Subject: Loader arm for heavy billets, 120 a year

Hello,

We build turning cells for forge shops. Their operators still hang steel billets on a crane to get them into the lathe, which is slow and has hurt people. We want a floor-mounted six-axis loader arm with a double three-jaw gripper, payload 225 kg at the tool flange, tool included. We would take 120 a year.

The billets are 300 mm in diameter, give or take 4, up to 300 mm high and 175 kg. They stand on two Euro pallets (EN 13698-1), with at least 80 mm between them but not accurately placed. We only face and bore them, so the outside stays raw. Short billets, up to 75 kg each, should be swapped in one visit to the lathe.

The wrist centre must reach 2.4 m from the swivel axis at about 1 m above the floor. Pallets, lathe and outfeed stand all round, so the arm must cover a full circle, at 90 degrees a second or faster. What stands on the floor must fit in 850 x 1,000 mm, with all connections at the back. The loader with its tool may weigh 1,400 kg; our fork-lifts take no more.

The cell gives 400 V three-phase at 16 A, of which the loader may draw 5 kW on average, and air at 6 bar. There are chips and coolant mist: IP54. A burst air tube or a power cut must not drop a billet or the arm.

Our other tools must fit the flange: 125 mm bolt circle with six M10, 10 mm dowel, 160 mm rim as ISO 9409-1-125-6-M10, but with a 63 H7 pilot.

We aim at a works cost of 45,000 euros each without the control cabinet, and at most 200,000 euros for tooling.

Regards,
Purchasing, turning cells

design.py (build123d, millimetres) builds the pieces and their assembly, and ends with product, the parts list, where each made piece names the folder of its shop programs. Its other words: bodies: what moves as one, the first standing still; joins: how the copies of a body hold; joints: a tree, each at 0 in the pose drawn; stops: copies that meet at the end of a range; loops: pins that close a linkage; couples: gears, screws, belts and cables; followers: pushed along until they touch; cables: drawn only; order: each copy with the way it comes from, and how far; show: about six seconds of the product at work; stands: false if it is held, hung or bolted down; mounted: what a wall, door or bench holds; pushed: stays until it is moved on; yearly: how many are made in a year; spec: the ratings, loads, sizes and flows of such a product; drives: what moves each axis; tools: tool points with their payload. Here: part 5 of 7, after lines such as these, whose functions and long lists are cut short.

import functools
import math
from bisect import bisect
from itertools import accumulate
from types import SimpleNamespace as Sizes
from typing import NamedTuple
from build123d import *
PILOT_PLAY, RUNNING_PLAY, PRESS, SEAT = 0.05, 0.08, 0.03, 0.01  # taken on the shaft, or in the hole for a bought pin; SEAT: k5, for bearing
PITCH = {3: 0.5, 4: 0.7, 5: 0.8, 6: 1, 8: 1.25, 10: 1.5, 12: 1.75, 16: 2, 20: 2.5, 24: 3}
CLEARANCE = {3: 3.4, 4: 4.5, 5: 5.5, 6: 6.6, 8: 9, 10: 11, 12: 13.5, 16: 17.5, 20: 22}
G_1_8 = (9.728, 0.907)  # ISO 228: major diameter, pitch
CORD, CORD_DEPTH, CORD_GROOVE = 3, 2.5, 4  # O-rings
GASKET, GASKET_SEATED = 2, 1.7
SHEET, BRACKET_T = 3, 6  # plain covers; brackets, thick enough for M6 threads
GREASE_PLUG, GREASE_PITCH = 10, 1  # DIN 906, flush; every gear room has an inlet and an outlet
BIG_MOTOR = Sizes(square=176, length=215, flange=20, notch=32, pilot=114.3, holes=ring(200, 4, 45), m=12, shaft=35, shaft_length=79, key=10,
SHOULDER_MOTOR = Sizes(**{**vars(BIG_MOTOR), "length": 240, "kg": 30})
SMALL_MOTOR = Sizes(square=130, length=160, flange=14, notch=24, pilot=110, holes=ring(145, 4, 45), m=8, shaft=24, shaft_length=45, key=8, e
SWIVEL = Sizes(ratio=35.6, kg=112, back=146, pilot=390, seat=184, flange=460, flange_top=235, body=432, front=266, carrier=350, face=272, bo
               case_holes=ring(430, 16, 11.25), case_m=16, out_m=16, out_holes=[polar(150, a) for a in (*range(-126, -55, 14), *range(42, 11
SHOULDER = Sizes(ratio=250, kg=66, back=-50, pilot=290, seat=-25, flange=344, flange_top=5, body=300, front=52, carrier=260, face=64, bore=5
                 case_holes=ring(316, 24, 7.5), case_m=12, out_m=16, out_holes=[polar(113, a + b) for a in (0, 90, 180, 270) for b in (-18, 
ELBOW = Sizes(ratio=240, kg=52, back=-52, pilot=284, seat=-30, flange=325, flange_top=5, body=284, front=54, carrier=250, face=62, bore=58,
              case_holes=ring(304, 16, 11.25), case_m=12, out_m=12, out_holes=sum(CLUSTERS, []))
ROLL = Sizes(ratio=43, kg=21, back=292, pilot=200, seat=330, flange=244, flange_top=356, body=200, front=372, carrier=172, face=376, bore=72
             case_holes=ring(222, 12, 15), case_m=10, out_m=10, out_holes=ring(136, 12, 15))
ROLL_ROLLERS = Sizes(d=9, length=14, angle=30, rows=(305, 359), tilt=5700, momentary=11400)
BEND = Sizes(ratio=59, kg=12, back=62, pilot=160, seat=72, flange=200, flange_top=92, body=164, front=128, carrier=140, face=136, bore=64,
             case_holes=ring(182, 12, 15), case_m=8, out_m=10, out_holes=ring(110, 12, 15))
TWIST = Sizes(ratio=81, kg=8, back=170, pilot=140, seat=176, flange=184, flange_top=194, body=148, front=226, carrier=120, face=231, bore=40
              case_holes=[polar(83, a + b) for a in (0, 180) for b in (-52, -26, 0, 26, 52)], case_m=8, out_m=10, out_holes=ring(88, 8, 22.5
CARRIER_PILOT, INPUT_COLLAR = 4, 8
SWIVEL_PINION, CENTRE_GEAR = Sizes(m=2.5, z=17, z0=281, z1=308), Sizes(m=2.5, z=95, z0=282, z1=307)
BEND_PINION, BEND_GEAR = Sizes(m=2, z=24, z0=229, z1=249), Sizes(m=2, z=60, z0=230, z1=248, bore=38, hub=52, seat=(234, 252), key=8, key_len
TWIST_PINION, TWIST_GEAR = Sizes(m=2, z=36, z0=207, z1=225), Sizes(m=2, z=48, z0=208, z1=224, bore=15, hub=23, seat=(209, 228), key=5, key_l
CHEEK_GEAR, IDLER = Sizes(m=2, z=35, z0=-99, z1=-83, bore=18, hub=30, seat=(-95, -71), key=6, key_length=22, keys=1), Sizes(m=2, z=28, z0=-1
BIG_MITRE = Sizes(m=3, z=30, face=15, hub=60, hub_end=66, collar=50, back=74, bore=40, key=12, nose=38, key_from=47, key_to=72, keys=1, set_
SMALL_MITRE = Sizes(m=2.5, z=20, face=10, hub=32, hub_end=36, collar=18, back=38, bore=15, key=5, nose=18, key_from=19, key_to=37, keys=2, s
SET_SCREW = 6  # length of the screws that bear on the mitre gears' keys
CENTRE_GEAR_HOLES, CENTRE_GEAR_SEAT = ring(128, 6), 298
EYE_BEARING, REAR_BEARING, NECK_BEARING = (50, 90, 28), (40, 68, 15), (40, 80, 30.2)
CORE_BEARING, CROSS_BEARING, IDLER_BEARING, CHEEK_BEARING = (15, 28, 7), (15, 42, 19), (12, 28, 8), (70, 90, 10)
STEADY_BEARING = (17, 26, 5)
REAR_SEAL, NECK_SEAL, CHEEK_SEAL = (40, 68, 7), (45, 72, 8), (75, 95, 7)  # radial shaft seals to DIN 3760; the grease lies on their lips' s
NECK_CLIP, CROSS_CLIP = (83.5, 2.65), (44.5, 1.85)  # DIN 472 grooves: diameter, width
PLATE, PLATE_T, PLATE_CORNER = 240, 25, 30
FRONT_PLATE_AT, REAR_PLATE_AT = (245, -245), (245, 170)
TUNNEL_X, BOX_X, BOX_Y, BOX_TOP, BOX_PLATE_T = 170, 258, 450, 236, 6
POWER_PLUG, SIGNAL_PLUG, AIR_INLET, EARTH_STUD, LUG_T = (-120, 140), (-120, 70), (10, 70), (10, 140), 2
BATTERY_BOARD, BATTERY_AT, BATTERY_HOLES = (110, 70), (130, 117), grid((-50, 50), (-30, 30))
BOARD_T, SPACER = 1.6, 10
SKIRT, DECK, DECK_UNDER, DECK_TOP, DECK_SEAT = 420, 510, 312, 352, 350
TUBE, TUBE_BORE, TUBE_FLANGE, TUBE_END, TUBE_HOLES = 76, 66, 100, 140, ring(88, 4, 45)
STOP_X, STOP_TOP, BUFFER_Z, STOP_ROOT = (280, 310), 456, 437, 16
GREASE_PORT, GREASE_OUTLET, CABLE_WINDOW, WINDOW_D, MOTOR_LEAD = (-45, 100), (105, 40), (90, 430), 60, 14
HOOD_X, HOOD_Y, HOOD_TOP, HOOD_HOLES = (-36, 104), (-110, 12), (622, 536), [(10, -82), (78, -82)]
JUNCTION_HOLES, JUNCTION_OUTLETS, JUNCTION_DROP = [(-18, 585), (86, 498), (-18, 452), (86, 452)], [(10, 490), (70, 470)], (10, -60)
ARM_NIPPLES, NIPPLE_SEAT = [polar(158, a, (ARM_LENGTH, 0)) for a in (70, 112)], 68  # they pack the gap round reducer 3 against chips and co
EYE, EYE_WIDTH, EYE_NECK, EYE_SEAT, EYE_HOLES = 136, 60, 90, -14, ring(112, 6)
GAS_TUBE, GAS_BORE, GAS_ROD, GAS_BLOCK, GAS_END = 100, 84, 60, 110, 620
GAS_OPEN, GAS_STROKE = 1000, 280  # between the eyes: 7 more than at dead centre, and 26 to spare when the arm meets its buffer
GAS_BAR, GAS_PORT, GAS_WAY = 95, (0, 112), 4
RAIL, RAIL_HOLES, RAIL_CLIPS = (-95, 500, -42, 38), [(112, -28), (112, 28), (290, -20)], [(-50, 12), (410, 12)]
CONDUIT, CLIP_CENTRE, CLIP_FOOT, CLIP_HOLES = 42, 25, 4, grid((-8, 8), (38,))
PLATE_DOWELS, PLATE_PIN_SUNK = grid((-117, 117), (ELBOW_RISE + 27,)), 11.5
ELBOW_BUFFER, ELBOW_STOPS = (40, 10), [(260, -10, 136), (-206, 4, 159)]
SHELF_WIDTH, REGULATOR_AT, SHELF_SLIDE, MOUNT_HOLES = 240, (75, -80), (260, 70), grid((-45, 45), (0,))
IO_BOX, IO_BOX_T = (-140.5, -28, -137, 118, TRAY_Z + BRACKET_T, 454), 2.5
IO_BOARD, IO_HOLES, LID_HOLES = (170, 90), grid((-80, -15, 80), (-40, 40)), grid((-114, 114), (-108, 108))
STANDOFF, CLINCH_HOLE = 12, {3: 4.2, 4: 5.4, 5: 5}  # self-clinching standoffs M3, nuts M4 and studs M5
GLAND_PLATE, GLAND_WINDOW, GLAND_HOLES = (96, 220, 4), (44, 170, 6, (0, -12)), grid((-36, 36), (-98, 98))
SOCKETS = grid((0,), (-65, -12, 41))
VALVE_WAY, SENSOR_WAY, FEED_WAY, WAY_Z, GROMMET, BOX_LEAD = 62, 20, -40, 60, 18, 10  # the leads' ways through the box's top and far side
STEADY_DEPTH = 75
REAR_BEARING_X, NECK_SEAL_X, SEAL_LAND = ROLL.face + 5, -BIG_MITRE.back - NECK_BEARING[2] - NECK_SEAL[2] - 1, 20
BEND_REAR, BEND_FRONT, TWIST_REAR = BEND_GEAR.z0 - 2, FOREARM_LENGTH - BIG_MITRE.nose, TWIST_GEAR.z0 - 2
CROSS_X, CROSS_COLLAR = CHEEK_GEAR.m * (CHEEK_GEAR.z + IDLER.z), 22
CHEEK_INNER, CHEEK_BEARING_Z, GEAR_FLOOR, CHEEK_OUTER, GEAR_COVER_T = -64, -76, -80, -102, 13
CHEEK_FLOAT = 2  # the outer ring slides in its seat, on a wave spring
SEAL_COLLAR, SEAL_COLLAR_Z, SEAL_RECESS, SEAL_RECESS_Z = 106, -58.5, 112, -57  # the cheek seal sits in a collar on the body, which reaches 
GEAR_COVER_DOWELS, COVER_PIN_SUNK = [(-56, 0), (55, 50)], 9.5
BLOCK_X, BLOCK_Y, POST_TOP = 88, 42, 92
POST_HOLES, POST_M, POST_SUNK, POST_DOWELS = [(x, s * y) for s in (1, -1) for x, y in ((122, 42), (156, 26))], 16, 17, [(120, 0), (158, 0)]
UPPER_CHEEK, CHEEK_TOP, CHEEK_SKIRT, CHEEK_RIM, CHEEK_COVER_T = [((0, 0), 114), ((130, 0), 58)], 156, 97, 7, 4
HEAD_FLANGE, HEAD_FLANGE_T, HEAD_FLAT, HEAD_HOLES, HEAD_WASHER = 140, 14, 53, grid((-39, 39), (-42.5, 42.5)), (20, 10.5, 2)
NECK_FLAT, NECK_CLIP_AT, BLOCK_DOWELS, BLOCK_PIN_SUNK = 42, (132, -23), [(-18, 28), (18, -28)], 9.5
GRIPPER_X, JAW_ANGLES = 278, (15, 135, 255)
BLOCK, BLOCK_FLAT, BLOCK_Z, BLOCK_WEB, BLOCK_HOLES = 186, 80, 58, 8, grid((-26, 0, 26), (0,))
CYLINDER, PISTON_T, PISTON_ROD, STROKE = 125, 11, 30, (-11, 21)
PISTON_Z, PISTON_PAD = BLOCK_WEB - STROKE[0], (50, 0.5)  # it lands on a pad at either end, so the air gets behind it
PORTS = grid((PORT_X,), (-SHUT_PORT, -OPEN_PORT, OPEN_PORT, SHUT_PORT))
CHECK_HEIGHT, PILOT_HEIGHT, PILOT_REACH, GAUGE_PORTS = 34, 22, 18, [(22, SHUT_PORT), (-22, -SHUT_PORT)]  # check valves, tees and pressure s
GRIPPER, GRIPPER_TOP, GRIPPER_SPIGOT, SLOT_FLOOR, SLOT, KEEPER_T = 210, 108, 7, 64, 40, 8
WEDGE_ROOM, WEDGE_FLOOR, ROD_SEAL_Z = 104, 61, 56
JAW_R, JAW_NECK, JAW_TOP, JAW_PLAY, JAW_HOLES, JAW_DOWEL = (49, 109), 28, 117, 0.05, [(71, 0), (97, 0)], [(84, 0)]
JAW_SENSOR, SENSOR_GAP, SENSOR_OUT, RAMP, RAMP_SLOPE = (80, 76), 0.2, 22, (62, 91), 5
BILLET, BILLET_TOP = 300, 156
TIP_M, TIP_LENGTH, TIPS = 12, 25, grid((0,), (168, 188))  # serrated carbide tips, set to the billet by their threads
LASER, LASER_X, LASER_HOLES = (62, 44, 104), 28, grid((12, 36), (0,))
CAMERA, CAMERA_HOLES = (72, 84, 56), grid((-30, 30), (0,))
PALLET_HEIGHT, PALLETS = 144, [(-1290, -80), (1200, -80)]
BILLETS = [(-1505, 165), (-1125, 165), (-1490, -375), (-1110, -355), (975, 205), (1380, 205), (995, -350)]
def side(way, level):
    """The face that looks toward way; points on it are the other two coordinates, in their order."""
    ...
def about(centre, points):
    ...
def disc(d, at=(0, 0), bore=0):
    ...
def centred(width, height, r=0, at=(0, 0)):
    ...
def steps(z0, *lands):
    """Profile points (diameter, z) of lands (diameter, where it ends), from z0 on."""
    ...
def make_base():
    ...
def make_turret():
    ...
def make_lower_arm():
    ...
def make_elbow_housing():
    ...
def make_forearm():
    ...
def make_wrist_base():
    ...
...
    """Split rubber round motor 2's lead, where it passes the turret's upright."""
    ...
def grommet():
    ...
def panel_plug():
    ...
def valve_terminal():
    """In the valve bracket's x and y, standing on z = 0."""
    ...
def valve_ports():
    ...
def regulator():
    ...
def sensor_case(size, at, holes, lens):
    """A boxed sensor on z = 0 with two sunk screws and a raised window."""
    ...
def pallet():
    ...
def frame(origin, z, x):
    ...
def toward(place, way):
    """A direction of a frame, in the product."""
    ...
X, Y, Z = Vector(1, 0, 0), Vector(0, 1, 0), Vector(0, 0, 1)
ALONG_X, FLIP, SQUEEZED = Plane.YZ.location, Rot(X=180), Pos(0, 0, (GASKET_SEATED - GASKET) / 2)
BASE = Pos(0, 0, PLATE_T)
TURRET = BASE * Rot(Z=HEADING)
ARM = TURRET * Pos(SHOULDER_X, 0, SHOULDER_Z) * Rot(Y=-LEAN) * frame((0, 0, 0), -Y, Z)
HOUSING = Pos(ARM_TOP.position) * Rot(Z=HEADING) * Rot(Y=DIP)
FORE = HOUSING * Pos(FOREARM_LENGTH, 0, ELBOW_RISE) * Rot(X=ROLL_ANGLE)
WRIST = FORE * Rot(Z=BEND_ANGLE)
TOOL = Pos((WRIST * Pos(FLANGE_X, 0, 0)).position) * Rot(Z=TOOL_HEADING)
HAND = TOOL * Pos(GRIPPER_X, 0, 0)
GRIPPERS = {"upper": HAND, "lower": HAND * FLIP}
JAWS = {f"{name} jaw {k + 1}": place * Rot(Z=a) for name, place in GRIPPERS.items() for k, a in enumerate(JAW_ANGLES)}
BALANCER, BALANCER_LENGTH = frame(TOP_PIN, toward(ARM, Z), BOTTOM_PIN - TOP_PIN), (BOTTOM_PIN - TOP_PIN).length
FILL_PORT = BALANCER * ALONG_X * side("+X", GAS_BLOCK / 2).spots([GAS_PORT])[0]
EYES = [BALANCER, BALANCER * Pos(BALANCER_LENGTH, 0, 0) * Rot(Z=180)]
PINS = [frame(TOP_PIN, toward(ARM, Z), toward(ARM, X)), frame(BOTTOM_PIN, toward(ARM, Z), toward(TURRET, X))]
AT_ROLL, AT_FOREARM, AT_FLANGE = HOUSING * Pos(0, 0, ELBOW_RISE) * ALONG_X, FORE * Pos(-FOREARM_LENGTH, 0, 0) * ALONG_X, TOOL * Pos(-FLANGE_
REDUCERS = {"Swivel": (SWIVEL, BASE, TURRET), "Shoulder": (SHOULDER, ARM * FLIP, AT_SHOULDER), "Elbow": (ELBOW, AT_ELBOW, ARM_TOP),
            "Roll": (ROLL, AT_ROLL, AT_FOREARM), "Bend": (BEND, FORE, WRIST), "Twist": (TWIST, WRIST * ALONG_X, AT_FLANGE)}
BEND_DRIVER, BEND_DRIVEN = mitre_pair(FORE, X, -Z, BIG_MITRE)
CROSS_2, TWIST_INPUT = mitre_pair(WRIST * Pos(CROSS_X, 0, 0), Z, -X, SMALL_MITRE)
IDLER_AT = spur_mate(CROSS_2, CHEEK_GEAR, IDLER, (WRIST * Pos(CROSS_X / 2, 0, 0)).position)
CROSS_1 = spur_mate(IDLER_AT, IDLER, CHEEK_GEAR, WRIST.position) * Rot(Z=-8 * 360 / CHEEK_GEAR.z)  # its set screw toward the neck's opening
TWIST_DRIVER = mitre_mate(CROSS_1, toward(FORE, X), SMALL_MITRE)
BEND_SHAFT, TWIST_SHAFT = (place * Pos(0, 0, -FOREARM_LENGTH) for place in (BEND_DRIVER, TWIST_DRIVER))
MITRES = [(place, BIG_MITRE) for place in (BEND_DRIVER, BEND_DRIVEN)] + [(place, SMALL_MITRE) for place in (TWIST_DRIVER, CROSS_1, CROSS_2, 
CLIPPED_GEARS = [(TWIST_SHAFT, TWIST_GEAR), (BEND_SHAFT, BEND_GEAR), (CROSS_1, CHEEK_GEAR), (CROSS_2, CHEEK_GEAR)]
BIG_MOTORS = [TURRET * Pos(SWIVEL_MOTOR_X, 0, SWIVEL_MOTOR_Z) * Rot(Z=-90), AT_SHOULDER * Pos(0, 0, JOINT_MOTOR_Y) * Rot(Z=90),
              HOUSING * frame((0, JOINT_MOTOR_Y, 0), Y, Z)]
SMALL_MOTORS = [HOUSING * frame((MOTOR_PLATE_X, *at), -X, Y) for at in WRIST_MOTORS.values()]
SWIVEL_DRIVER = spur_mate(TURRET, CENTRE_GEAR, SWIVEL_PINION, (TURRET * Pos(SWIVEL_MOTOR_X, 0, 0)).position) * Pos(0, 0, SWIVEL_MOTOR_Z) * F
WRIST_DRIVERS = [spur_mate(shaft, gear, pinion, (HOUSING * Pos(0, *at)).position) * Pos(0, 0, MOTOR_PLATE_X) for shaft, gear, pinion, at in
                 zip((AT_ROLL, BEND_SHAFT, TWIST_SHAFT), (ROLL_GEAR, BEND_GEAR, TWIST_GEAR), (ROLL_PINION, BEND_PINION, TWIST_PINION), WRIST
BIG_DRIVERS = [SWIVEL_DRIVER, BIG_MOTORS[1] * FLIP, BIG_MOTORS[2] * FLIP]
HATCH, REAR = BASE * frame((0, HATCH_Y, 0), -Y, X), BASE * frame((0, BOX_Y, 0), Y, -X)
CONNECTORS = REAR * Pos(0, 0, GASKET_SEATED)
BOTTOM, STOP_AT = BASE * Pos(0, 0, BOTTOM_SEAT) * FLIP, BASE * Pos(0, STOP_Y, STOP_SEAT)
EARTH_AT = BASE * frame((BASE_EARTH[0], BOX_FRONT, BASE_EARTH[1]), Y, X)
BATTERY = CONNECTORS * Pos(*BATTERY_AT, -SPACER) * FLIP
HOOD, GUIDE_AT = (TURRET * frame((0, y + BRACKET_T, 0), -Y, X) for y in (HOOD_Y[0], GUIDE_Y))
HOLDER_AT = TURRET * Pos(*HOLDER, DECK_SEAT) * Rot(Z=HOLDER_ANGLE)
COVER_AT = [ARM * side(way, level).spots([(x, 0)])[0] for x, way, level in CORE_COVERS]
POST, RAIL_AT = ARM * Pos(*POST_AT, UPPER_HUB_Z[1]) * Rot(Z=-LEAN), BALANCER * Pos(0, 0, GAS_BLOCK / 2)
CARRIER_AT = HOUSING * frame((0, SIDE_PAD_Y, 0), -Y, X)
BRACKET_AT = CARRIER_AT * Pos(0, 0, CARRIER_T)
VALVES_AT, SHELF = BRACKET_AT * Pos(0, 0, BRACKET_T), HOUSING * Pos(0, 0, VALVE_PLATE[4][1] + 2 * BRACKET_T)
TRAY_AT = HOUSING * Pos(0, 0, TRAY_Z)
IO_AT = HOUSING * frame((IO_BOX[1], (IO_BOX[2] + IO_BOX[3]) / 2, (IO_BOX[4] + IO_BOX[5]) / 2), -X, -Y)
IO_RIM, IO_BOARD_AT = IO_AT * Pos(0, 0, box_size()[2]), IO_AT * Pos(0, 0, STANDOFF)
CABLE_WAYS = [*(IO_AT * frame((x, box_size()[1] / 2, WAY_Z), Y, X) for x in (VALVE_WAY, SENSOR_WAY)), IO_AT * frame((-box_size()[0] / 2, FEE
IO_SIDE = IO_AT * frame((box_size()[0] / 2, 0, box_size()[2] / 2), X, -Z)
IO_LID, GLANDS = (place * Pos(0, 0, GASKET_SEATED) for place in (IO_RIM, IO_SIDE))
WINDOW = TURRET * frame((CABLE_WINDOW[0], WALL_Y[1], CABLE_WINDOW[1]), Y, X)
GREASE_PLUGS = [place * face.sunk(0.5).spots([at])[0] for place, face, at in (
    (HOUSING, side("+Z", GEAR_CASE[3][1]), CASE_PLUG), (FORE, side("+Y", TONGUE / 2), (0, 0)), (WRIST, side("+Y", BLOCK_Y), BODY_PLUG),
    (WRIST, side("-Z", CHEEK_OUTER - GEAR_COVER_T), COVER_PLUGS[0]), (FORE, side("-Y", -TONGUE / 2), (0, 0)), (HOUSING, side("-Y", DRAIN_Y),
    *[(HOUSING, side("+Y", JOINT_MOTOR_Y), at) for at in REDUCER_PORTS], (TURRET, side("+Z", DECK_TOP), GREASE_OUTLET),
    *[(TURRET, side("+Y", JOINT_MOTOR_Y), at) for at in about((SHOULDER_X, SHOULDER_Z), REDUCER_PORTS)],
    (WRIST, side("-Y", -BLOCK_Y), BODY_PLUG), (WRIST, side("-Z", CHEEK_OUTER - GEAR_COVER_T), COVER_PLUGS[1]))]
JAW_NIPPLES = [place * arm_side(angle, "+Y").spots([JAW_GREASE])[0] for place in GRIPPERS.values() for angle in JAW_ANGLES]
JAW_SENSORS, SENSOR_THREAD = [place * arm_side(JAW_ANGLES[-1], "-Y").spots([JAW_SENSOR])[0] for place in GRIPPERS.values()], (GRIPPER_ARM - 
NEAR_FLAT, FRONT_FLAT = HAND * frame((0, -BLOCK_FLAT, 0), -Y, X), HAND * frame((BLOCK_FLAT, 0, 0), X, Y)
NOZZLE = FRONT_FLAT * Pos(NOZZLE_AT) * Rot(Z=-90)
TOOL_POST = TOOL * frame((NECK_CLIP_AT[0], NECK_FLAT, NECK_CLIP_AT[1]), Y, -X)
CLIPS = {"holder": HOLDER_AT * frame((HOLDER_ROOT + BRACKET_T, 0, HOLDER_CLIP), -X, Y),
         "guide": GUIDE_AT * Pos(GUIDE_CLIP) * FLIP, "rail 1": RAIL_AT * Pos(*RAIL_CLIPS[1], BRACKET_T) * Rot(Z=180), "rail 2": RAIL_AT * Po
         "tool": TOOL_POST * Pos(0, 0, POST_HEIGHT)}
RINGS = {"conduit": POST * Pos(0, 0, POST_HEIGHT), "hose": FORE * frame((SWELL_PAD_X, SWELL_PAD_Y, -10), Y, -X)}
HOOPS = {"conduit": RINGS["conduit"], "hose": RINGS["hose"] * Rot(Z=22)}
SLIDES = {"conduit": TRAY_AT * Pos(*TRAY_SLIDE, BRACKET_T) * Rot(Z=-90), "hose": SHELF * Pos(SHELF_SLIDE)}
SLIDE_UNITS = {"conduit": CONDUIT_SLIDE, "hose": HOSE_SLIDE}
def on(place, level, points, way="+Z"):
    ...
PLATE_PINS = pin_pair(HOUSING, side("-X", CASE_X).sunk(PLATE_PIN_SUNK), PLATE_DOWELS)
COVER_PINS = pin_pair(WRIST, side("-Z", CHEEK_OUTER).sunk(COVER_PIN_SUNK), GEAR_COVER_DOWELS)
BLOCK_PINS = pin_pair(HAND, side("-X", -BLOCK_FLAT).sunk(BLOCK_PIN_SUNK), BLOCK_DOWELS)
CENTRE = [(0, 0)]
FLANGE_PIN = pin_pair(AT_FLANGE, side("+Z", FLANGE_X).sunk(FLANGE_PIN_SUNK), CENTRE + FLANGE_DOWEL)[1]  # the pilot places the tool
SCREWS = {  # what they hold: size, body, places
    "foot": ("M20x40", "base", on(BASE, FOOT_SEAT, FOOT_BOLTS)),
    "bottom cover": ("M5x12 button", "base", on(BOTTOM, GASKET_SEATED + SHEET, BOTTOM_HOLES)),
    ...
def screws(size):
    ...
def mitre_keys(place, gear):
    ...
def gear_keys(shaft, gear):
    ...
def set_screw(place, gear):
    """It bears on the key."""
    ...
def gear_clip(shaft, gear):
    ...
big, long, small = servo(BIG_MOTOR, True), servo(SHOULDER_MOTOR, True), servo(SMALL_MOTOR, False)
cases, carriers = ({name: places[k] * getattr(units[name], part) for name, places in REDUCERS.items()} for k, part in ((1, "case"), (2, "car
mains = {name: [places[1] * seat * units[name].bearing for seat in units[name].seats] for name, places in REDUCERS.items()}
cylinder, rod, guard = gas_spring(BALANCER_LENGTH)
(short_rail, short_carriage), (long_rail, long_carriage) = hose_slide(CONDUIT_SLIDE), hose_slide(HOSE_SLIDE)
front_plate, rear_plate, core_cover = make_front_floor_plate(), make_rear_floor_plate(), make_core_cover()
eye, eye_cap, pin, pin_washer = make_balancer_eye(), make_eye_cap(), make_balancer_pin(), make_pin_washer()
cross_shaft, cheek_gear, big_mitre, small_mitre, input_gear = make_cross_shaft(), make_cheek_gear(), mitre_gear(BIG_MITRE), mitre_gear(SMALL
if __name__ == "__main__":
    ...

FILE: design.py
    gripper_body, keeper, piston, wedge, jaw, finger = make_gripper_body(), make_jaw_keeper(), make_piston(), make_wedge(), make_base_jaw(), make_finger()
    post, wood, plug, billet = make_clamp_post(), pallet(), panel_plug(), round_part(*steps(0, (BILLET, BILLET)), lead=1)
    eye_seats, idler_seats = [place * Pos(0, 0, EYE_SEAT) for place in EYES], [IDLER_AT * Pos(0, 0, z) for z in (GEAR_FLOOR, CHEEK_OUTER - IDLER_BEARING[2])]
    core_seats = [BEND_SHAFT * Pos(0, 0, z) for z in (BEND_REAR, BEND_FRONT - CORE_BEARING[2])]
    steady_seats = [BEND_SHAFT * Pos(0, 0, z) for z in (BEND_REAR + STEADY_DEPTH - STEADY_BEARING[2], BEND_FRONT - STEADY_DEPTH)]
    cross_seats = [place * Pos(0, 0, -SMALL_MITRE.back - CROSS_BEARING[2]) for place in (CROSS_1, CROSS_2)]
    rear_seat, neck_seat, cheek_seat = AT_FOREARM * Pos(0, 0, REAR_BEARING_X), BEND_DRIVER * Pos(0, 0, -BIG_MITRE.back - NECK_BEARING[2]), WRIST * Pos(0, 0, CHEEK_BEARING_Z)
    assembly = Compound(children=[
        Pos(FRONT_PLATE_AT) * front_plate,  # Front floor plate-1
        Pos(-FRONT_PLATE_AT[0], FRONT_PLATE_AT[1], PLATE_T) * Rot(Y=180) * front_plate,  # Front floor plate-2
        Pos(REAR_PLATE_AT) * rear_plate,  # Rear floor plate-1
        Pos(-REAR_PLATE_AT[0], REAR_PLATE_AT[1], PLATE_T) * Rot(Y=180) * rear_plate,  # Rear floor plate-2
        BASE * make_base(),  # Base-1
        BOTTOM * SQUEEZED * make_bottom_gasket(),  # Bottom gasket-1
        BOTTOM * Pos(0, 0, GASKET_SEATED) * make_bottom_cover(),  # Bottom cover-1
        STOP_AT * make_stop_guide(),  # Stop guide-1
        STOP_AT * make_drag_stop(),  # Drag stop-1
        BASE * riser_clamp(),  # Riser clamp-1
        HATCH * SQUEEZED * make_hatch_gasket(),  # Hatch gasket-1
        HATCH * Pos(0, 0, GASKET_SEATED) * make_hatch(),  # Hatch-1
        REAR * SQUEEZED * make_connector_gasket(),  # Connector gasket-1
        CONNECTORS * make_connector_plate(),  # Connector plate-1
        *[place * plug for place in on(CONNECTORS, BOX_PLATE_T, [POWER_PLUG, SIGNAL_PLUG])],  # Panel plug
        CONNECTORS * Pos(*AIR_INLET, BOX_PLATE_T) * fitting(16, 12, 22, 8, (18, 24), bore=10),  # Air inlet-1
        *[place * washer(12, CLEARANCE[6], LUG_T) for place in (CONNECTORS * Pos(*EARTH_STUD, -LUG_T), EARTH_AT)],  # Earth lug
        *[place * spacer(3, SPACER, 5.5, 4) for place in on(CONNECTORS, 0, about(BATTERY_AT, BATTERY_HOLES), "-Z")],  # Board spacer
        BATTERY * make_battery_board(),  # Battery board-1
        cases["Swivel"],  # Swivel reducer case-1
        carriers["Swivel"],  # Swivel reducer carrier-1
        *mains["Swivel"],  # Swivel main bearing
        TURRET * swivel_input(),  # Swivel reducer input-1
        TURRET * make_centre_gear(),  # Centre gear-1
        SWIVEL_DRIVER * make_swivel_pinion(),  # Swivel pinion-1
        TURRET * make_turret(),  # Turret-1
        TURRET * make_cable_tube(),  # Cable tube-1
        *[TURRET * Pos(0, 0, z) * o_ring(TUBE - 2 * CORD_DEPTH) for z in tube_seals()],  # Tube O-ring
        TURRET * cable_bush(),  # Cable bush-1
        WINDOW * window_bush(),  # Window bush-1
        HOOD * make_junction_hood(),  # Junction hood-1
        TURRET * junction_box(),  # Junction box-1
        GUIDE_AT * make_conduit_guide(),  # Conduit guide-1
        HOLDER_AT * make_conduit_holder(),  # Conduit holder-1
        *[TURRET * side(way, x).spots([(-15, BUFFER_Z)])[0] * round_part(*steps(-12, (8, 0), (30, 20)), lead=1) for way, x in zip(("-X", "+X"), STOP_X)],  # Shoulder buffer
        *[place * fitting(10, 8, 12, 5, (7, 12)) for place in on(TURRET, DECK_TOP, [GREASE_PORT]) + on(ARM, NIPPLE_SEAT, ARM_NIPPLES)],  # Grease nipple
        *[place * big.frame for place in BIG_MOTORS[::2]],  # Large motor frame
        *[place * big.winding for place in BIG_MOTORS[::2]],  # Large motor winding
        *[place * big.brake for place in BIG_MOTORS[::2]],  # Large motor brake
        *[place * big.encoder for place in BIG_MOTORS[::2]],  # Large motor encoder
        *[place * big.plug for place in BIG_MOTORS[::2]],  # Large motor plug
        *[place * Pos(0, 0, z) * big.balls for place in BIG_MOTORS[::2] for z in big.ball_seats],  # Large motor bearing
        *[place * FLIP * big.rotor for place in BIG_DRIVERS[::2]],  # Large motor rotor
        BIG_MOTORS[1] * long.frame,  # Shoulder motor frame-1
        BIG_MOTORS[1] * long.winding,  # Shoulder motor winding-1
        BIG_MOTORS[1] * long.brake,  # Shoulder motor brake-1
        BIG_MOTORS[1] * long.encoder,  # Shoulder motor encoder-1
        BIG_MOTORS[1] * long.plug,  # Shoulder motor plug-1
        *[BIG_MOTORS[1] * Pos(0, 0, z) * long.balls for z in long.ball_seats],  # Shoulder motor bearing
        BIG_DRIVERS[1] * FLIP * long.rotor,  # Shoulder motor rotor-1
        BIG_DRIVERS[1] * input_gear,  # Shoulder reducer input-1
        BIG_DRIVERS[2] * input_gear,  # Elbow reducer input-1
        cases["Shoulder"],  # Shoulder reducer case-1
        carriers["Shoulder"],  # Shoulder reducer carrier-1
        *mains["Shoulder"],  # Shoulder main bearing
        ARM * make_lower_arm(),  # Lower arm-1
        *[place * core_cover for place in COVER_AT],  # Core cover
        POST * post,  # Clamp post-1
        *[place * pin for place in PINS],  # Balancer pin
        *[place * eye for place in EYES],  # Balancer eye
        *[place * bearing(*EYE_BEARING).inner for place in eye_seats],  # Eye bearing inner
        *[place * bearing(*EYE_BEARING).balls for place in eye_seats],  # Eye bearing rollers
        *[place * bearing(*EYE_BEARING).outer for place in eye_seats],  # Eye bearing outer
        *[place * Pos(0, 0, EYE_BEARING[2]) * pin_washer for place in eye_seats],  # Pin washer
        *[place * eye_cap for place in EYES],  # Eye cap
        BALANCER * ALONG_X * cylinder,  # Gas spring cylinder-1
        BALANCER * ALONG_X * rod,  # Gas spring rod-1
        BALANCER * ALONG_X * guard,  # Gas spring guard-1
        FILL_PORT * fitting(G_1_8[0], 6, 14, 6, (12, 14)),  # Fill valve-1
        RAIL_AT * make_conduit_rail(),  # Conduit rail-1
        *[place * conduit_clip() for place in CLIPS.values()],  # Conduit clip
        *[place * swivel_ring()[0] for place in RINGS.values()],  # Guide ring foot
        *[place * swivel_ring()[1] for place in HOOPS.values()],  # Guide ring
        SLIDES["conduit"] * short_rail,  # Conduit slide rail-1
        SLIDES["conduit"] * short_carriage,  # Conduit slide carriage-1
        SLIDES["hose"] * long_rail,  # Hose slide rail-1
        SLIDES["hose"] * long_carriage,  # Hose slide carriage-1
        cases["Elbow"],  # Elbow reducer case-1
        carriers["Elbow"],  # Elbow reducer carrier-1
        *mains["Elbow"],  # Elbow main bearing
        HOUSING * make_elbow_housing(),  # Elbow housing-1
        HOUSING * make_motor_plate(),  # Motor plate-1
        PLATE_PINS[0] * dowel(8, 24),  # Dowel 8x24-1
        PLATE_PINS[1] * diamond_pin(8, 24, PLATE_PIN_SUNK),  # Diamond pin 8x24-1
        *[HOUSING * Pos(at) * FLIP * round_part(*steps(-12, (10, 0), ELBOW_BUFFER), lead=1) for at in ELBOW_STOPS],  # Elbow buffer
        *[place * small.frame for place in SMALL_MOTORS],  # Wrist motor frame
        *[place * small.winding for place in SMALL_MOTORS],  # Wrist motor winding
        *[place * small.brake for place in SMALL_MOTORS],  # Wrist motor brake
        *[place * small.encoder for place in SMALL_MOTORS],  # Wrist motor encoder
        *[place * small.plug for place in SMALL_MOTORS],  # Wrist motor plug
        *[place * Pos(0, 0, z) * small.balls for place in SMALL_MOTORS for z in small.ball_seats],  # Wrist motor bearing
        *[place * FLIP * small.rotor for place in WRIST_DRIVERS],  # Wrist motor rotor
        WRIST_DRIVERS[0] * make_roll_pinion(),  # Roll pinion-1
        WRIST_DRIVERS[1] * make_bend_pinion(),  # Bend pinion-1
        WRIST_DRIVERS[2] * make_twist_pinion(),  # Twist pinion-1
        AT_ROLL * make_roll_gear(),  # Roll gear-1
        BEND_SHAFT * make_bend_gear(),  # Bend gear-1
        TWIST_SHAFT * make_twist_gear(),  # Twist gear-1
        CARRIER_AT * make_valve_carrier(),  # Valve carrier-1
        BRACKET_AT * make_valve_bracket(),  # Valve bracket-1
        VALVES_AT * valve_terminal(),  # Valve terminal-1
        *[place * fitting(9.728, 6, 14, 10, (16, 20), bore=6) for place in on(VALVES_AT, 14, valve_ports())],  # Air fitting
        SHELF * Pos(REGULATOR_AT) * regulator(),  # Regulator-1
        HOUSING * make_tray_spacer(),  # Tray spacer-1
        TRAY_AT * make_box_tray(),  # Box tray-1
        IO_AT * make_io_box(),  # Elbow box-1
        IO_AT * frame((0, box_size()[1] / 2, 0), -Y, X) * make_io_top(),  # Elbow box top-1
        IO_AT * frame((0, IO_BOX_T - box_size()[1] / 2, 0), -Y, X) * make_io_bottom(),  # Elbow box bottom-1
        *[place * grommet() for place in CABLE_WAYS],  # Grommet
        *[place * washer(CLINCH_HOLE[3], 3, STANDOFF) for place in on(IO_AT, 0, IO_HOLES)],  # Board standoff
        IO_BOARD_AT * make_io_board(),  # Valve board-1
        *[place * round_part((5, 0), (5, 9.4), (3.8, 10), lead=0) for place in on(IO_AT, 0, LID_HOLES)],  # Clinch stud
        *[place * spacer(5, box_size()[2] - IO_BOX_T, 8) for place in on(IO_AT, IO_BOX_T, LID_HOLES)],  # Lid post
        IO_RIM * SQUEEZED * make_lid_gasket(),  # Lid gasket-1
        IO_LID * make_io_lid(),  # Elbow box lid-1
        *[place * round_part(*steps(-0.9, (CLINCH_HOLE[4], 0), (7.9, 2)), bore=4, lead=0) for place in on(IO_SIDE, -IO_BOX_T, GLAND_HOLES, "-Z")],  # Clinch nut
        IO_SIDE * SQUEEZED * make_gland_gasket(),  # Gland gasket-1
        GLANDS * make_gland_plate(),  # Gland plate-1
        *[place * fitting(20, 10, 24, 4, (22, 10)) for place in on(GLANDS, BRACKET_T, SOCKETS)],  # Signal socket
        cases["Roll"],  # Roll reducer case-1
        carriers["Roll"],  # Roll reducer carrier-1
        *mains["Roll"],  # Roll main bearing
        AT_ROLL * roll_input(),  # Roll reducer input-1
        FORE * make_forearm(),  # Forearm-1
        FORE * ALONG_X * make_wrist_neck(),  # Wrist neck-1
        FORE * make_wrist_base(),  # Wrist base-1
        BEND_SHAFT * make_bend_shaft(),  # Bend shaft-1
        TWIST_SHAFT * make_twist_shaft(),  # Twist shaft-1
        *[place * bearing(*STEADY_BEARING).inner for place in steady_seats],  # Steady bearing inner
        *[place * bearing(*STEADY_BEARING).balls for place in steady_seats],  # Steady bearing balls
        *[place * bearing(*STEADY_BEARING).outer for place in steady_seats],  # Steady bearing outer
        AT_FOREARM * Pos(0, 0, ROLL.face - CARRIER_PILOT + REAR_SEAL[2]) * FLIP * shaft_seal(*REAR_SEAL),  # Rear seal-1
        FORE * ALONG_X * Pos(0, 0, NECK_SEAL_X) * shaft_seal(*NECK_SEAL),  # Neck seal-1
        WRIST * Pos(0, 0, SEAL_COLLAR_Z) * FLIP * shaft_seal(*CHEEK_SEAL),  # Cheek seal-1
        rear_seat * bearing(*REAR_BEARING).inner,  # Rear bearing inner-1
        rear_seat * bearing(*REAR_BEARING).balls,  # Rear bearing balls-1
        rear_seat * bearing(*REAR_BEARING).outer,  # Rear bearing outer-1
        neck_seat * bearing(*NECK_BEARING).inner,  # Neck bearing inner-1
        neck_seat * bearing(*NECK_BEARING).balls,  # Neck bearing balls-1
        neck_seat * bearing(*NECK_BEARING).outer,  # Neck bearing outer-1
        neck_seat * Pos(0, 0, NECK_BEARING[2]) * circlip(*NECK_CLIP),  # Neck circlip-1
        *[place * bearing(*CORE_BEARING).inner for place in core_seats],  # Core bearing inner
        *[place * bearing(*CORE_BEARING).balls for place in core_seats],  # Core bearing balls
        *[place * bearing(*CORE_BEARING).outer for place in core_seats],  # Core bearing outer
        *[place * big_mitre for place, _ in MITRES[:2]],  # Large mitre gear
        *[place * small_mitre for place, _ in MITRES[2:]],  # Small mitre gear
        *[set_screw(*mitre) for mitre in MITRES[:2]],  # Set screw M6x6
        *[set_screw(*mitre) for mitre in MITRES[2:]],  # Set screw M5x6
        gear_clip(*CLIPPED_GEARS[0]),  # Twist gear circlip-1
        gear_clip(*CLIPPED_GEARS[1]),  # Bend gear circlip-1
        *[gear_clip(*gear) for gear in CLIPPED_GEARS[2:]],  # Cheek gear circlip
        *mitre_keys(BEND_DRIVER, BIG_MITRE),  # Key 12x8x25
        *gear_keys(BEND_SHAFT, BEND_GEAR),  # Key 8x7x16
        *[piece for place in (TWIST_DRIVER, CROSS_1, CROSS_2) for piece in mitre_keys(place, SMALL_MITRE)],  # Key 5x5x18
        *gear_keys(TWIST_SHAFT, TWIST_GEAR),  # Key 5x5x18
        *[piece for place in (CROSS_1, CROSS_2) for piece in gear_keys(place, CHEEK_GEAR)],  # Key 6x6x22
        *[place * cross_shaft for place in (CROSS_1, CROSS_2)],  # Cross shaft
        *[place * cheek_gear for place in (CROSS_1, CROSS_2)],  # Cheek gear
        *[place * bearing(*CROSS_BEARING).inner for place in cross_seats],  # Cross bearing inner
        *[place * bearing(*CROSS_BEARING).balls for place in cross_seats],  # Cross bearing balls
        *[place * bearing(*CROSS_BEARING).outer for place in cross_seats],  # Cross bearing outer
        *[place * FLIP * circlip(*CROSS_CLIP) for place in cross_seats],  # Cross circlip
        IDLER_AT * make_idler(),  # Idler-1
        *[place * bearing(*IDLER_BEARING).inner for place in idler_seats],  # Idler bearing inner
        *[place * bearing(*IDLER_BEARING).balls for place in idler_seats],  # Idler bearing balls
        *[place * bearing(*IDLER_BEARING).outer for place in idler_seats],  # Idler bearing outer
        cheek_seat * bearing(*CHEEK_BEARING).inner,  # Cheek bearing inner-1
        cheek_seat * bearing(*CHEEK_BEARING).balls,  # Cheek bearing balls-1
        cheek_seat * bearing(*CHEEK_BEARING).outer,  # Cheek bearing outer-1
        cheek_seat * Pos(0, 0, -CHEEK_FLOAT) * washer(CHEEK_BEARING[1] - 1, CHEEK_BEARING[1] - 7, CHEEK_FLOAT),  # Wave spring-1
        cases["Bend"],  # Bend reducer case-1
        carriers["Bend"],  # Bend reducer carrier-1
        *mains["Bend"],  # Bend main bearing
        BEND_DRIVEN * wrist_input(BIG_MITRE, BEND, 0),  # Bend reducer input-1
        WRIST * make_wrist_body(),  # Wrist body-1
        WRIST * make_wrist_cheek(),  # Wrist cheek-1
        WRIST * Pos(0, 0, CHEEK_TOP) * make_cheek_cover(),  # Cheek cover-1
        WRIST * make_gear_cover(),  # Gear cover-1
        *[place * grub(GREASE_PLUG, 8) for place in GREASE_PLUGS],  # Grease plug
        COVER_PINS[0] * dowel(6, 16),  # Dowel 6x16-1
        COVER_PINS[1] * diamond_pin(6, 16, COVER_PIN_SUNK),  # Diamond pin 6x16-1
        *[place * dowel(10, 30) for place in on(WRIST, POST_TOP - 14.5, POST_DOWELS)],  # Dowel 10x30
        cases["Twist"],  # Twist reducer case-1
        carriers["Twist"],  # Twist reducer carrier-1
        *mains["Twist"],  # Twist main bearing
        TWIST_INPUT * wrist_input(SMALL_MITRE, TWIST, CROSS_X),  # Twist reducer input-1

        AT_FLANGE * make_tool_flange(),  # Tool flange-1
        TOOL * ALONG_X * make_tool_adapter(),  # Tool adapter-1
        TOOL * ALONG_X * make_tool_neck(),  # Tool neck-1
        TOOL_POST * post,  # Hose post-1
        *[place * washer(*HEAD_WASHER) for place in on(HAND, -BLOCK_FLAT - HEAD_FLANGE_T, HEAD_HOLES, "-X")],  # Washer M10
        HAND * make_centre_block(),  # Centre block-1
        BLOCK_PINS[0] * dowel(10 + SEAT, 20),  # Dowel 10x20-1
        *[place * diamond_pin(10, 20, BLOCK_PIN_SUNK) for place in (BLOCK_PINS[1], FLANGE_PIN)],  # Diamond pin 10x20
        *[place * gripper_body for place in GRIPPERS.values()],  # Gripper body
        *[place * Pos(0, 0, GRIPPER_TOP) * keeper for place in GRIPPERS.values()],  # Jaw keeper
        *[place * piston for place in GRIPPERS.values()],  # Piston
        *[place * Pos(0, 0, z) * o_ring(CYLINDER - 2 * CORD_DEPTH) for place in GRIPPERS.values() for z in (PISTON_Z + PISTON_T / 2, BLOCK_Z - GRIPPER_SPIGOT / 2)],  # Cylinder O-ring
        *[place * Pos(0, 0, ROD_SEAL_Z) * o_ring(PISTON_ROD - 1) for place in GRIPPERS.values()],  # Rod O-ring
        *[place * Rot(Z=JAW_ANGLES[0]) * wedge for place in GRIPPERS.values()],  # Wedge
        *[place * fitting(6, 6, 7, 3, (5, 6)) for place in JAW_NIPPLES],  # Jaw nipple
        *[place * jaw for place in JAWS.values()],  # Base jaw
        *[place * Pos(*JAW_DOWEL[0], JAW_TOP - 8) * dowel(8, 16) for place in JAWS.values()],  # Dowel 8x16
        *[place * finger for place in JAWS.values()],  # Finger
        *[spot * grub(TIP_M, TIP_LENGTH, 1.5) for place in JAWS.values() for spot in on(place, BILLET / 2 + TIP_LENGTH, TIPS, "+X")],  # Finger tip
        NEAR_FLAT * sensor_case((LASER[0], LASER[2], LASER[1]), (LASER_X, 0), LASER_HOLES, centred(14, 84, 3, (LASER_X + 20, 0))),  # Laser sensor-1
        FRONT_FLAT * sensor_case((CAMERA[1], CAMERA[2], CAMERA[0]), (0, 0), CAMERA_HOLES, disc(38)),  # Camera-1
        NOZZLE * blow_nozzle(),  # Blow nozzle-1
        *[place * fitting(12, SENSOR_THREAD, 17, 4, (12, SENSOR_OUT)) for place in JAW_SENSORS],  # Jaw sensor
        *[place * piloted_fitting() for place in on(NEAR_FLAT, 0, PORTS[::3])],  # Check valve
        *[place * piloted_fitting() for place in on(NEAR_FLAT, 0, PORTS[1:3])],  # Pilot tee
        *[place * fitting(9.728, 6, 14, 8, (16, 36)) for place in on(FRONT_FLAT, 0, GAUGE_PORTS)],  # Pressure switch
        *[Pos(at) * wood for at in PALLETS],  # Pallet
        *[Pos(*at, PALLET_HEIGHT) * billet for at in BILLETS],  # Billet
        GRIPPERS["lower"] * Pos(0, 0, BILLET_TOP) * billet,  # Billet
        *screws("M3x6"),  # Screw M3x6
        *screws("M4x10"),  # Screw M4x10
        *screws("M4x12"),  # Screw M4x12
        *screws("M5x16"),  # Screw M5x16
        *screws("M5x20"),  # Screw M5x20
        *screws("M6x8"),  # Screw M6x8
        *screws("M6x10"),  # Screw M6x10
        *screws("M6x12"),  # Screw M6x12
        *screws("M6x16"),  # Screw M6x16
        *screws("M6x20"),  # Screw M6x20
        *screws("M6x25"),  # Screw M6x25
        *screws("M6x30"),  # Screw M6x30
        *screws("M6x50"),  # Screw M6x50
        *screws("M6x60"),  # Screw M6x60
        *screws("M6x65"),  # Screw M6x65
        *screws("M8x14"),  # Screw M8x14
        *screws("M8x20"),  # Screw M8x20
        *screws("M8x25"),  # Screw M8x25
        *screws("M8x30"),  # Screw M8x30
        *screws("M8x35"),  # Screw M8x35
        *screws("M8x40"),  # Screw M8x40
        *screws("M8x60"),  # Screw M8x60
        *screws("M10x30"),  # Screw M10x30
        *screws("M10x40"),  # Screw M10x40
        *screws("M10x45"),  # Screw M10x45
        *screws("M10x80"),  # Screw M10x80
        *screws("M10x100"),  # Screw M10x100
        *screws("M10x110"),  # Screw M10x110
        *screws("M12x25"),  # Screw M12x25
        *screws("M12x30"),  # Screw M12x30
        *screws("M12x40"),  # Screw M12x40
        *screws("M12x45"),  # Screw M12x45
        *screws("M12x50"),  # Screw M12x50
        *screws("M12x55"),  # Screw M12x55
        *screws("M16x50"),  # Screw M16x50
        *screws("M16x60"),  # Screw M16x60
        *screws("M16x70"),  # Screw M16x70
        *screws("M16x110"),  # Screw M16x110
        *screws("M20x40"),  # Screw M20x40
        *screws("M5x10 button"),  # Screw M5x10 button
        *screws("M5x12 button"),  # Screw M5x12 button
        *screws("M5x22 button"),  # Screw M5x22 button
        *screws("M6x16 button"),  # Screw M6x16 button
        *screws("M10x25 button"),  # Screw M10x25 button
        *screws("M10x40 button"),  # Screw M10x40 button
    ])


# ================================================================ the product
def xyz(place, point=(0, 0, 0)):
    return [round(v, 4) for v in (place * Pos(point)).position]


def way_of(place, way):
    return [round(v, 7) for v in toward(place, Vector(way).normalized())]


def copies(name, *numbers):
    return [f"{name}-{n}" for n in numbers or (1,)]


def every(name, count):
    return copies(name, *range(1, count + 1))


def each(*names, n=1):
    return [f"{name}-{n}" for name in names]


def screw_names(what):
    size, _, places = SCREWS[what]
    earlier = list(SCREWS)[:list(SCREWS).index(what)]
    first = sum(len(SCREWS[name][2]) for name in earlier if SCREWS[name][0] == size)
    return copies(f"Screw {size}", *range(first + 1, first + len(places) + 1))


def made(material, finish, *names):
    return {name: {"folder": name.lower().replace(" ", "_"), "material": material, "finish": finish} for name in names}


def bought(name, grams, finish="steel", material="steel", **more):
    return {"bought": name, "finish": finish, "material": material, "grams": grams, **more}


def threads(face, points, d, depth, male=False, pitch=None):
    return [{"male": male, "d": d, "pitch": pitch or PITCH[d], "from": xyz(spot), "to": xyz(spot, (0, 0, -depth))} for spot in face.spots(points)]


def stud(d, length, pitch=None):
    return threads(side("+Z", 0), CENTRE, d, length, True, pitch)


def motor_pieces(name, motor, rating, brake):
    shares = {"frame": 0.25, "winding": 0.4, "rotor": 0.23, "brake": 0.09, "encoder": 0.012, "plug": 0.008, "bearing": 0.005}
    finishes = {"winding": "copper", "rotor": "steel", "brake": "steel", "bearing": "steel"}
    pieces = {f"{name} {part}": bought(f"AC servo motor {rating}, wound for 4000 rpm on 400 V, with 24 V brake of {brake} N m, absolute encoder, thermal protector and shaft seal", round(1000 * motor.kg * share), finishes.get(part, BLACK)) for part, share in shares.items()}
    pieces[f"{name} rotor"]["threads"] = threads(side("-Z", -motor.shaft_length), CENTRE, motor.end_m, 2.5 * motor.end_m)
    return pieces


def reducer_pieces(name, unit):
    kind = f"cycloidal reducer {unit.ratio}:1, flange {unit.flange}, sealed and greased"
    if unit is ROLL:
        kind += f", on two rows of taper rollers for a tilting moment of {ROLL_ROLLERS.tilt} N m ({ROLL_ROLLERS.momentary} momentary)"
    part = lambda share, finish="steel", **more: bought(kind, round(1000 * unit.kg * share), finish, **more)
    pieces = {f"{name} reducer case": part(0.35, WHITE), f"{name} reducer carrier": part(0.59, WHITE), f"{name} main bearing": bought(kind, round(0.15 * unit.carrier * main_race(unit)))}
    if unit is SHOULDER:
        pieces[f"{name} reducer case"]["threads"] = threads(side("-Z", unit.seat), unit.case_holes, unit.case_m, unit.flange_top - unit.seat)
    if unit is not ROLL:
        pieces[f"{name} reducer carrier"]["threads"] = threads(side("+Z", unit.face), unit.out_holes, unit.out_m, 2.6 * unit.out_m)
    if unit in (SHOULDER, ELBOW):
        return {**pieces, f"{name} reducer input": bought(kind, 1300)}
    return {**pieces, f"{name} reducer input": part(0.04, **({"threads": threads(side("+Z", CENTRE_GEAR.z0), CENTRE_GEAR_HOLES, 8, 20)} if unit is SWIVEL else {}))}


def bearing_pieces(name, kind, grams, rolling="balls"):
    return {f"{name} bearing {part}": bought(kind, round(grams * share, 1)) for part, share in (("inner", 0.3), (rolling, 0.25), ("outer", 0.45))}


WHITE, BLACK, PLATE_BROWN, GREY = "#ececea paint", "#1c1c1e paint", "#6b5e52 paint", "#8c8e90 paint"
GAS_SPRING = f"nitrogen gas spring 27 kN at {GAS_BAR} bar (39 when shut), {GAS_STROKE} stroke, with rod guard and G1/8 fill port, supplied empty"
PIECES = {
    **made("ductile iron", WHITE, "Base", "Turret", "Lower arm", "Elbow housing", "Forearm", "Wrist neck", "Wrist base", "Wrist body", "Wrist cheek", "Balancer eye"),
    **made("case-hardening steel 16MnCr5", "steel", "Swivel pinion", "Centre gear", "Roll pinion", "Bend pinion", "Twist pinion", "Roll gear", "Bend gear", "Twist gear", "Cheek gear", "Idler", "Base jaw"),
    **made("alloy steel 42CrMo4", "steel", "Bend shaft", "Twist shaft", "Cross shaft", "Balancer pin", "Tool flange", "Wedge"),
    **made("alloy steel 42CrMo4", WHITE, "Stop guide"),
    **made("alloy steel 42CrMo4", "blackened steel", "Finger", "Jaw keeper", "Drag stop"),
    **made("alloy steel 42CrMo4", "#57504a paint", "Tool adapter"),
    **made("mild steel S235", "zinc steel", "Cable tube", "Pin washer"),
    **made("mild steel S235", PLATE_BROWN, "Front floor plate", "Rear floor plate"),
    **made("mild steel S235", WHITE, "Hatch", "Bottom cover", "Connector plate", "Core cover", "Cheek cover", "Junction hood", "Conduit guide", "Conduit holder", "Conduit rail", "Box tray", "Valve carrier",
           "Elbow box", "Elbow box top", "Elbow box bottom", "Elbow box lid"),
    **made("mild steel S235", BLACK, "Valve bracket"),
    **made("mild steel S235", GREY, "Gland plate"),
    **made("aluminium 7075-T6", WHITE, "Motor plate", "Gear cover", "Eye cap", "Clamp post", "Tray spacer"),
    "Hose post": made("aluminium 7075-T6", BLACK, "Clamp post")["Clamp post"],
    **made("aluminium 7075-T6", "#1c1c1e anodised aluminium", "Tool neck", "Centre block", "Gripper body", "Piston"),
    **made("rubber NBR", "black rubber", "Hatch gasket", "Bottom gasket", "Connector gasket", "Lid gasket", "Gland gasket"),
    **made("FR4", "green plastic", "Battery board", "Valve board"),
    **motor_pieces("Large motor", BIG_MOTOR, "4.5 kW 28.6 N m (86 peak)", 72),
    **motor_pieces("Shoulder motor", SHOULDER_MOTOR, "5.5 kW 35 N m (88 peak)", 72),
    **motor_pieces("Wrist motor", SMALL_MOTOR, "1.8 kW 11.5 N m (34 peak)", 20),
    **{part: piece for name, (unit, _, _) in REDUCERS.items() for part, piece in reducer_pieces(name, unit).items()},
    **bearing_pieces("Eye", "sealed spherical roller bearing BS2-2210-2RS", 700, "rollers"),
    **bearing_pieces("Rear", "ball bearing 6008-2RS", 190),
    **bearing_pieces("Neck", "double-row angular contact bearing 3208-2RS", 580),
    **bearing_pieces("Core", "ball bearing 61902-2RS", 16),
    **bearing_pieces("Steady", "ball bearing 61803-2RS", 8),
    **bearing_pieces("Cross", "double-row angular contact bearing 3302-2RS", 130),
    **bearing_pieces("Idler", "ball bearing 6001", 22),
    **bearing_pieces("Cheek", "ball bearing 61814-2RS", 140),
    **{f"{name} seal": bought("radial shaft seal DIN 3760 A {}x{}x{}".format(*size), grams, "black rubber", "rubber NBR") for name, size, grams in (("Rear", REAR_SEAL, 26), ("Neck", NECK_SEAL, 30), ("Cheek", CHEEK_SEAL, 32))},
    **{f"{name} mitre gear": bought(f"hardened mitre gear, module {g.m}, {g.z} teeth, bore {g.bore} keyed", grams, threads=threads(side("+X", g.hub / 2), [(0, -g.set_at)], g.set_m, SET_SCREW + 0.5))
       for name, g, grams in (("Large", BIG_MITRE, 680), ("Small", SMALL_MITRE, 130))},
    **{f"Set screw {size}": {"bought": f"ISO4026 {size}"} for size in ("M5x6", "M6x6")},
    **{f"Key {size}": bought(f"parallel key DIN 6885 A {size}", grams) for size, grams in (("12x8x25", 17), ("8x7x16", 6), ("6x6x22", 6), ("5x5x18", 3.5))},
    "Neck circlip": bought("circlip DIN 472 80x2.5", 22, "blackened steel", "spring steel", flexible=True),
    "Cross circlip": bought("circlip DIN 472 42x1.75", 5, "blackened steel", "spring steel", flexible=True),
    **{f"{name} gear circlip": bought(f"circlip DIN 471 {size}", grams, "blackened steel", "spring steel", flexible=True) for name, size, grams in (("Twist", "15x1", 0.7), ("Cheek", "18x1.2", 1.1), ("Bend", "38x1.75", 5.6))},
    **{f"Dowel {size}": {"bought": f"ISO2338 {size}"} for size in ("6x16", "8x16", "8x24", "10x30")},
    "Dowel 10x20": bought("hardened dowel pin ISO 8734 10x20", 12),
    **{f"Diamond pin {size}": bought(f"hardened and ground diamond dowel pin {size}, shank s6, lands f6", grams) for size, grams in (("6x16", 3), ("8x24", 8), ("10x20", 10))},
    "Washer M10": {"bought": "ISO7089 M10", "finish": "blackened steel"},
    "Wave spring": bought(f"wave spring for a bore of {CHEEK_BEARING[1]}, 4 high when free, 250 N at {CHEEK_FLOAT}", 4, "blackened steel", "spring steel", flexible=True),
    "Finger tip": bought(f"adjustable gripper screw M{TIP_M}x{TIP_LENGTH} with serrated carbide face", 19, "blackened steel", threads=stud(TIP_M, TIP_LENGTH - 1.5)),
    "Grease plug": bought(f"screw plug DIN 906 M{GREASE_PLUG}x{GREASE_PITCH}", 4, "zinc steel", threads=stud(GREASE_PLUG, 8, GREASE_PITCH)),
    "Jaw nipple": bought("grease nipple DIN 3405 A M6", 2, "blackened steel", threads=stud(6, 6)),
    "Tube O-ring": {"bought": f"ORING {TUBE - 2 * CORD_DEPTH:g}x{CORD}", "material": "rubber NBR"},
    "Cylinder O-ring": {"bought": f"ORING {CYLINDER - 2 * CORD_DEPTH:g}x{CORD}", "material": "rubber NBR"},
    "Rod O-ring": {"bought": f"ORING {PISTON_ROD - 1}x{CORD}", "material": "rubber NBR"},
    "Gas spring cylinder": bought(GAS_SPRING, 17000, WHITE, threads=threads(side("+Z", EYE_NECK), CENTRE, 24, 24, True) + threads(side("+Y", GAS_BLOCK / 2), [(y, x) for x, y in RAIL_HOLES], 6, 12)
                                  + threads(side("+X", GAS_BLOCK / 2), [GAS_PORT], G_1_8[0], 8, pitch=G_1_8[1])),
    "Gas spring rod": bought(GAS_SPRING, 8000, "chrome", threads=threads(side("-Z", BALANCER_LENGTH - EYE_NECK), CENTRE, 24, 24, True)),
    "Gas spring guard": bought(GAS_SPRING, 1450, WHITE),
    "Fill valve": bought("nitrogen fill and vent valve G1/8 with sealing cap, 250 bar", 15, "zinc steel", threads=stud(G_1_8[0], 6, G_1_8[1])),
    "Shoulder buffer": bought("rubber buffer 30x20 with M8 stud", 25, "black rubber", "rubber", threads=stud(8, 12)),
    "Elbow buffer": bought("polyurethane buffer {}x{} with M10 stud".format(*ELBOW_BUFFER), 50, "black rubber", "rubber", threads=stud(10, 12)),
    "Grease nipple": bought("grease nipple DIN 71412 A M10x1.5", 8, "zinc steel", threads=stud(10, 8)),
    "Conduit clip": bought(f"ribbed holder for {CONDUIT} corrugated conduit", 70, WHITE),
    **{name: bought(f"swivel guide ring for {CONDUIT} corrugated conduit", 45, WHITE, "aluminium") for name in ("Guide ring foot", "Guide ring")},
    **{f"{name.title()} slide {part}": bought(f"spring-return slide for {CONDUIT} corrugated conduit, {unit.stroke} stroke, 80 N", grams, BLACK, "aluminium")
       for name, unit in SLIDE_UNITS.items() for part, grams in (("rail", unit.grams), ("carriage", 130))},
    "Riser clamp": bought("split strain-relief block for cables of 22, 16 and 10", 190, "black plastic", "PP"),
    "Junction box": bought("plug distributor IP65, 500 V 70 A, with keyed power and signal plugs", 1900, GREY, "aluminium", threads=threads(side("-Y", HOOD_Y[0] + BRACKET_T), JUNCTION_HOLES, 5, 9)),
    "Cable bush": bought(f"split cable bush {TUBE_BORE} for three cables", 55, "black rubber", "rubber", flexible=True),
    "Window bush": bought(f"split cable bush {WINDOW_D} for a {MOTOR_LEAD} cable", 60, "black rubber", "rubber", flexible=True),
    "Earth lug": bought("ring terminal M6 for 6 mm2 on a toothed washer", 1.3, "nickel", "copper"),
    "Grommet": bought(f"grommet {GROMMET} for {BOX_LEAD} cable", 3, "black rubber", "rubber", flexible=True),
    "Panel plug": bought("keyed supply inlet, size 24B, 500 V 70 A and signal modules", 380, GREY, "aluminium"),
    "Air inlet": bought("push-in bulkhead fitting M16x1.5 for 10 tube", 40, "nickel", "brass", threads=stud(16, 12, 1.5)),
    "Air fitting": bought("push-in fitting G1/8 for 6 tube", 12, "#2f6fc0 plastic", "brass", threads=stud(G_1_8[0], 6, G_1_8[1])),
    "Check valve": bought("pilot-operated check valve G1/8 for 6 tube, 4 pilot tube, 10 bar", 35, "nickel", "brass", threads=stud(G_1_8[0], 6, G_1_8[1])),
    "Pilot tee": bought("push-in tee G1/8 for 6 and 4 tube", 20, "#2f6fc0 plastic", "brass", threads=stud(G_1_8[0], 6, G_1_8[1])),
    "Pressure switch": bought("pressure switch G1/8 24 V 10 mA, set to 4.5 bar, with keyed plug", 40, "#2a2a2c plastic", "brass", threads=stud(G_1_8[0], 6, G_1_8[1])),
    "Signal socket": bought("keyed sensor socket M20x1.5 with cap", 30, "#3a3a3c plastic", "brass", threads=stud(20, 10, 1.5)),
    "Board spacer": bought(f"hexagon spacer M3x{SPACER}", 2, "brass", "brass", threads=stud(3, 4) + threads(side("+Z", SPACER), CENTRE, 3, 2.4 * 3)),
    "Board standoff": {"bought": f"STANDOFF M3x{STANDOFF}"},
    "Clinch stud": {"bought": "STUD M5x10"},
    "Clinch nut": {"bought": "CLINCH M4"},
    "Lid post": bought("hexagon spacer M5x110, tapped at both ends", 45, "zinc steel", threads=threads(side("-Z", 0), CENTRE, 5, 2.4 * 5) + threads(side("+Z", box_size()[2] - IO_BOX_T), CENTRE, 5, 2.4 * 5)),
    "Valve terminal": bought("valve terminal, two bistable 5/2 and one 3/2 solenoid valves 24 V 1 W, with a non-return valve in its inlet", 1100, "#b4b7ba plastic", "aluminium",
                             threads=threads(side("+Z", 14), valve_ports(), G_1_8[0], 9, pitch=G_1_8[1])),
    "Regulator": bought("filter regulator 0.5 to 8 bar with gauge", 450, "#28282a plastic", "aluminium"),
    "Laser sensor": bought("laser distance sensor 24 V 2 W", 380, "#2a2a24 plastic", "aluminium"),
    "Camera": bought("3D camera 24 V 8 W with protective flap", 600, "#2a2a2c plastic", "aluminium"),
    "Blow nozzle": bought("air nozzle with M8 stud and swivel inlet for 6 tube", 25, "blackened steel", threads=stud(8, 6)),
    "Jaw sensor": bought("inductive distance sensor M12x1, flush, 0 to 4 mm as 0 to 10 V, 24 V 10 mA, with lock nut and keyed plug", 30, "nickel", "brass", threads=stud(12, SENSOR_THREAD, 1)),
    "Pallet": bought("Euro pallet 1200x800, EN 13698-1", 24000, "pine", "pine", prop=True),
    "Billet": bought(f"steel billet {BILLET}x{BILLET}", 166000, "#545a68 paint", prop=True),
    **{f"Screw {size}": {"bought": f"ISO{7380 if 'button' in size else 4762} {size.split()[0]}", "finish": "blackened steel" if size in ("M10x80", "M6x20", "M6x60", "M10x40 button") else "zinc steel"} for size, _, _ in SCREWS.values()},
}


def motor_parts(name, n, cages=0):
    """What stands still in a motor; cages: how many of its bearings are bodies of their own."""
    return each(*[f"{name} {part}" for part in ("frame", "winding", "brake", "encoder", "plug")], n=n) + [f"{name} bearing-{k}" for k in (2 * n - 1, 2 * n)[cages:]]


def case_parts(name):
    return [f"{name} reducer case-1", *every(f"{name} main bearing", 2)]


def race(name, n=1, rolling="balls"):
    return each(f"{name} bearing {rolling}", f"{name} bearing outer", n=n)


def whole_bearing(name, n=1, rolling="balls"):
    return [f"{name} bearing inner-{n}", *race(name, n, rolling)]


def pins(size):
    return each(f"Dowel {size}", f"Diamond pin {size}")


def slide_parts(name):
    return each(f"{name.title()} slide rail", f"{name.title()} slide carriage")


def clips(*names):
    return [f"Conduit clip-{list(CLIPS).index(name) + 1}" for name in names]


VALVE_FITTINGS, TOOL_FITTINGS = every("Air fitting", 6), every("Check valve", 2) + every("Pilot tee", 2)
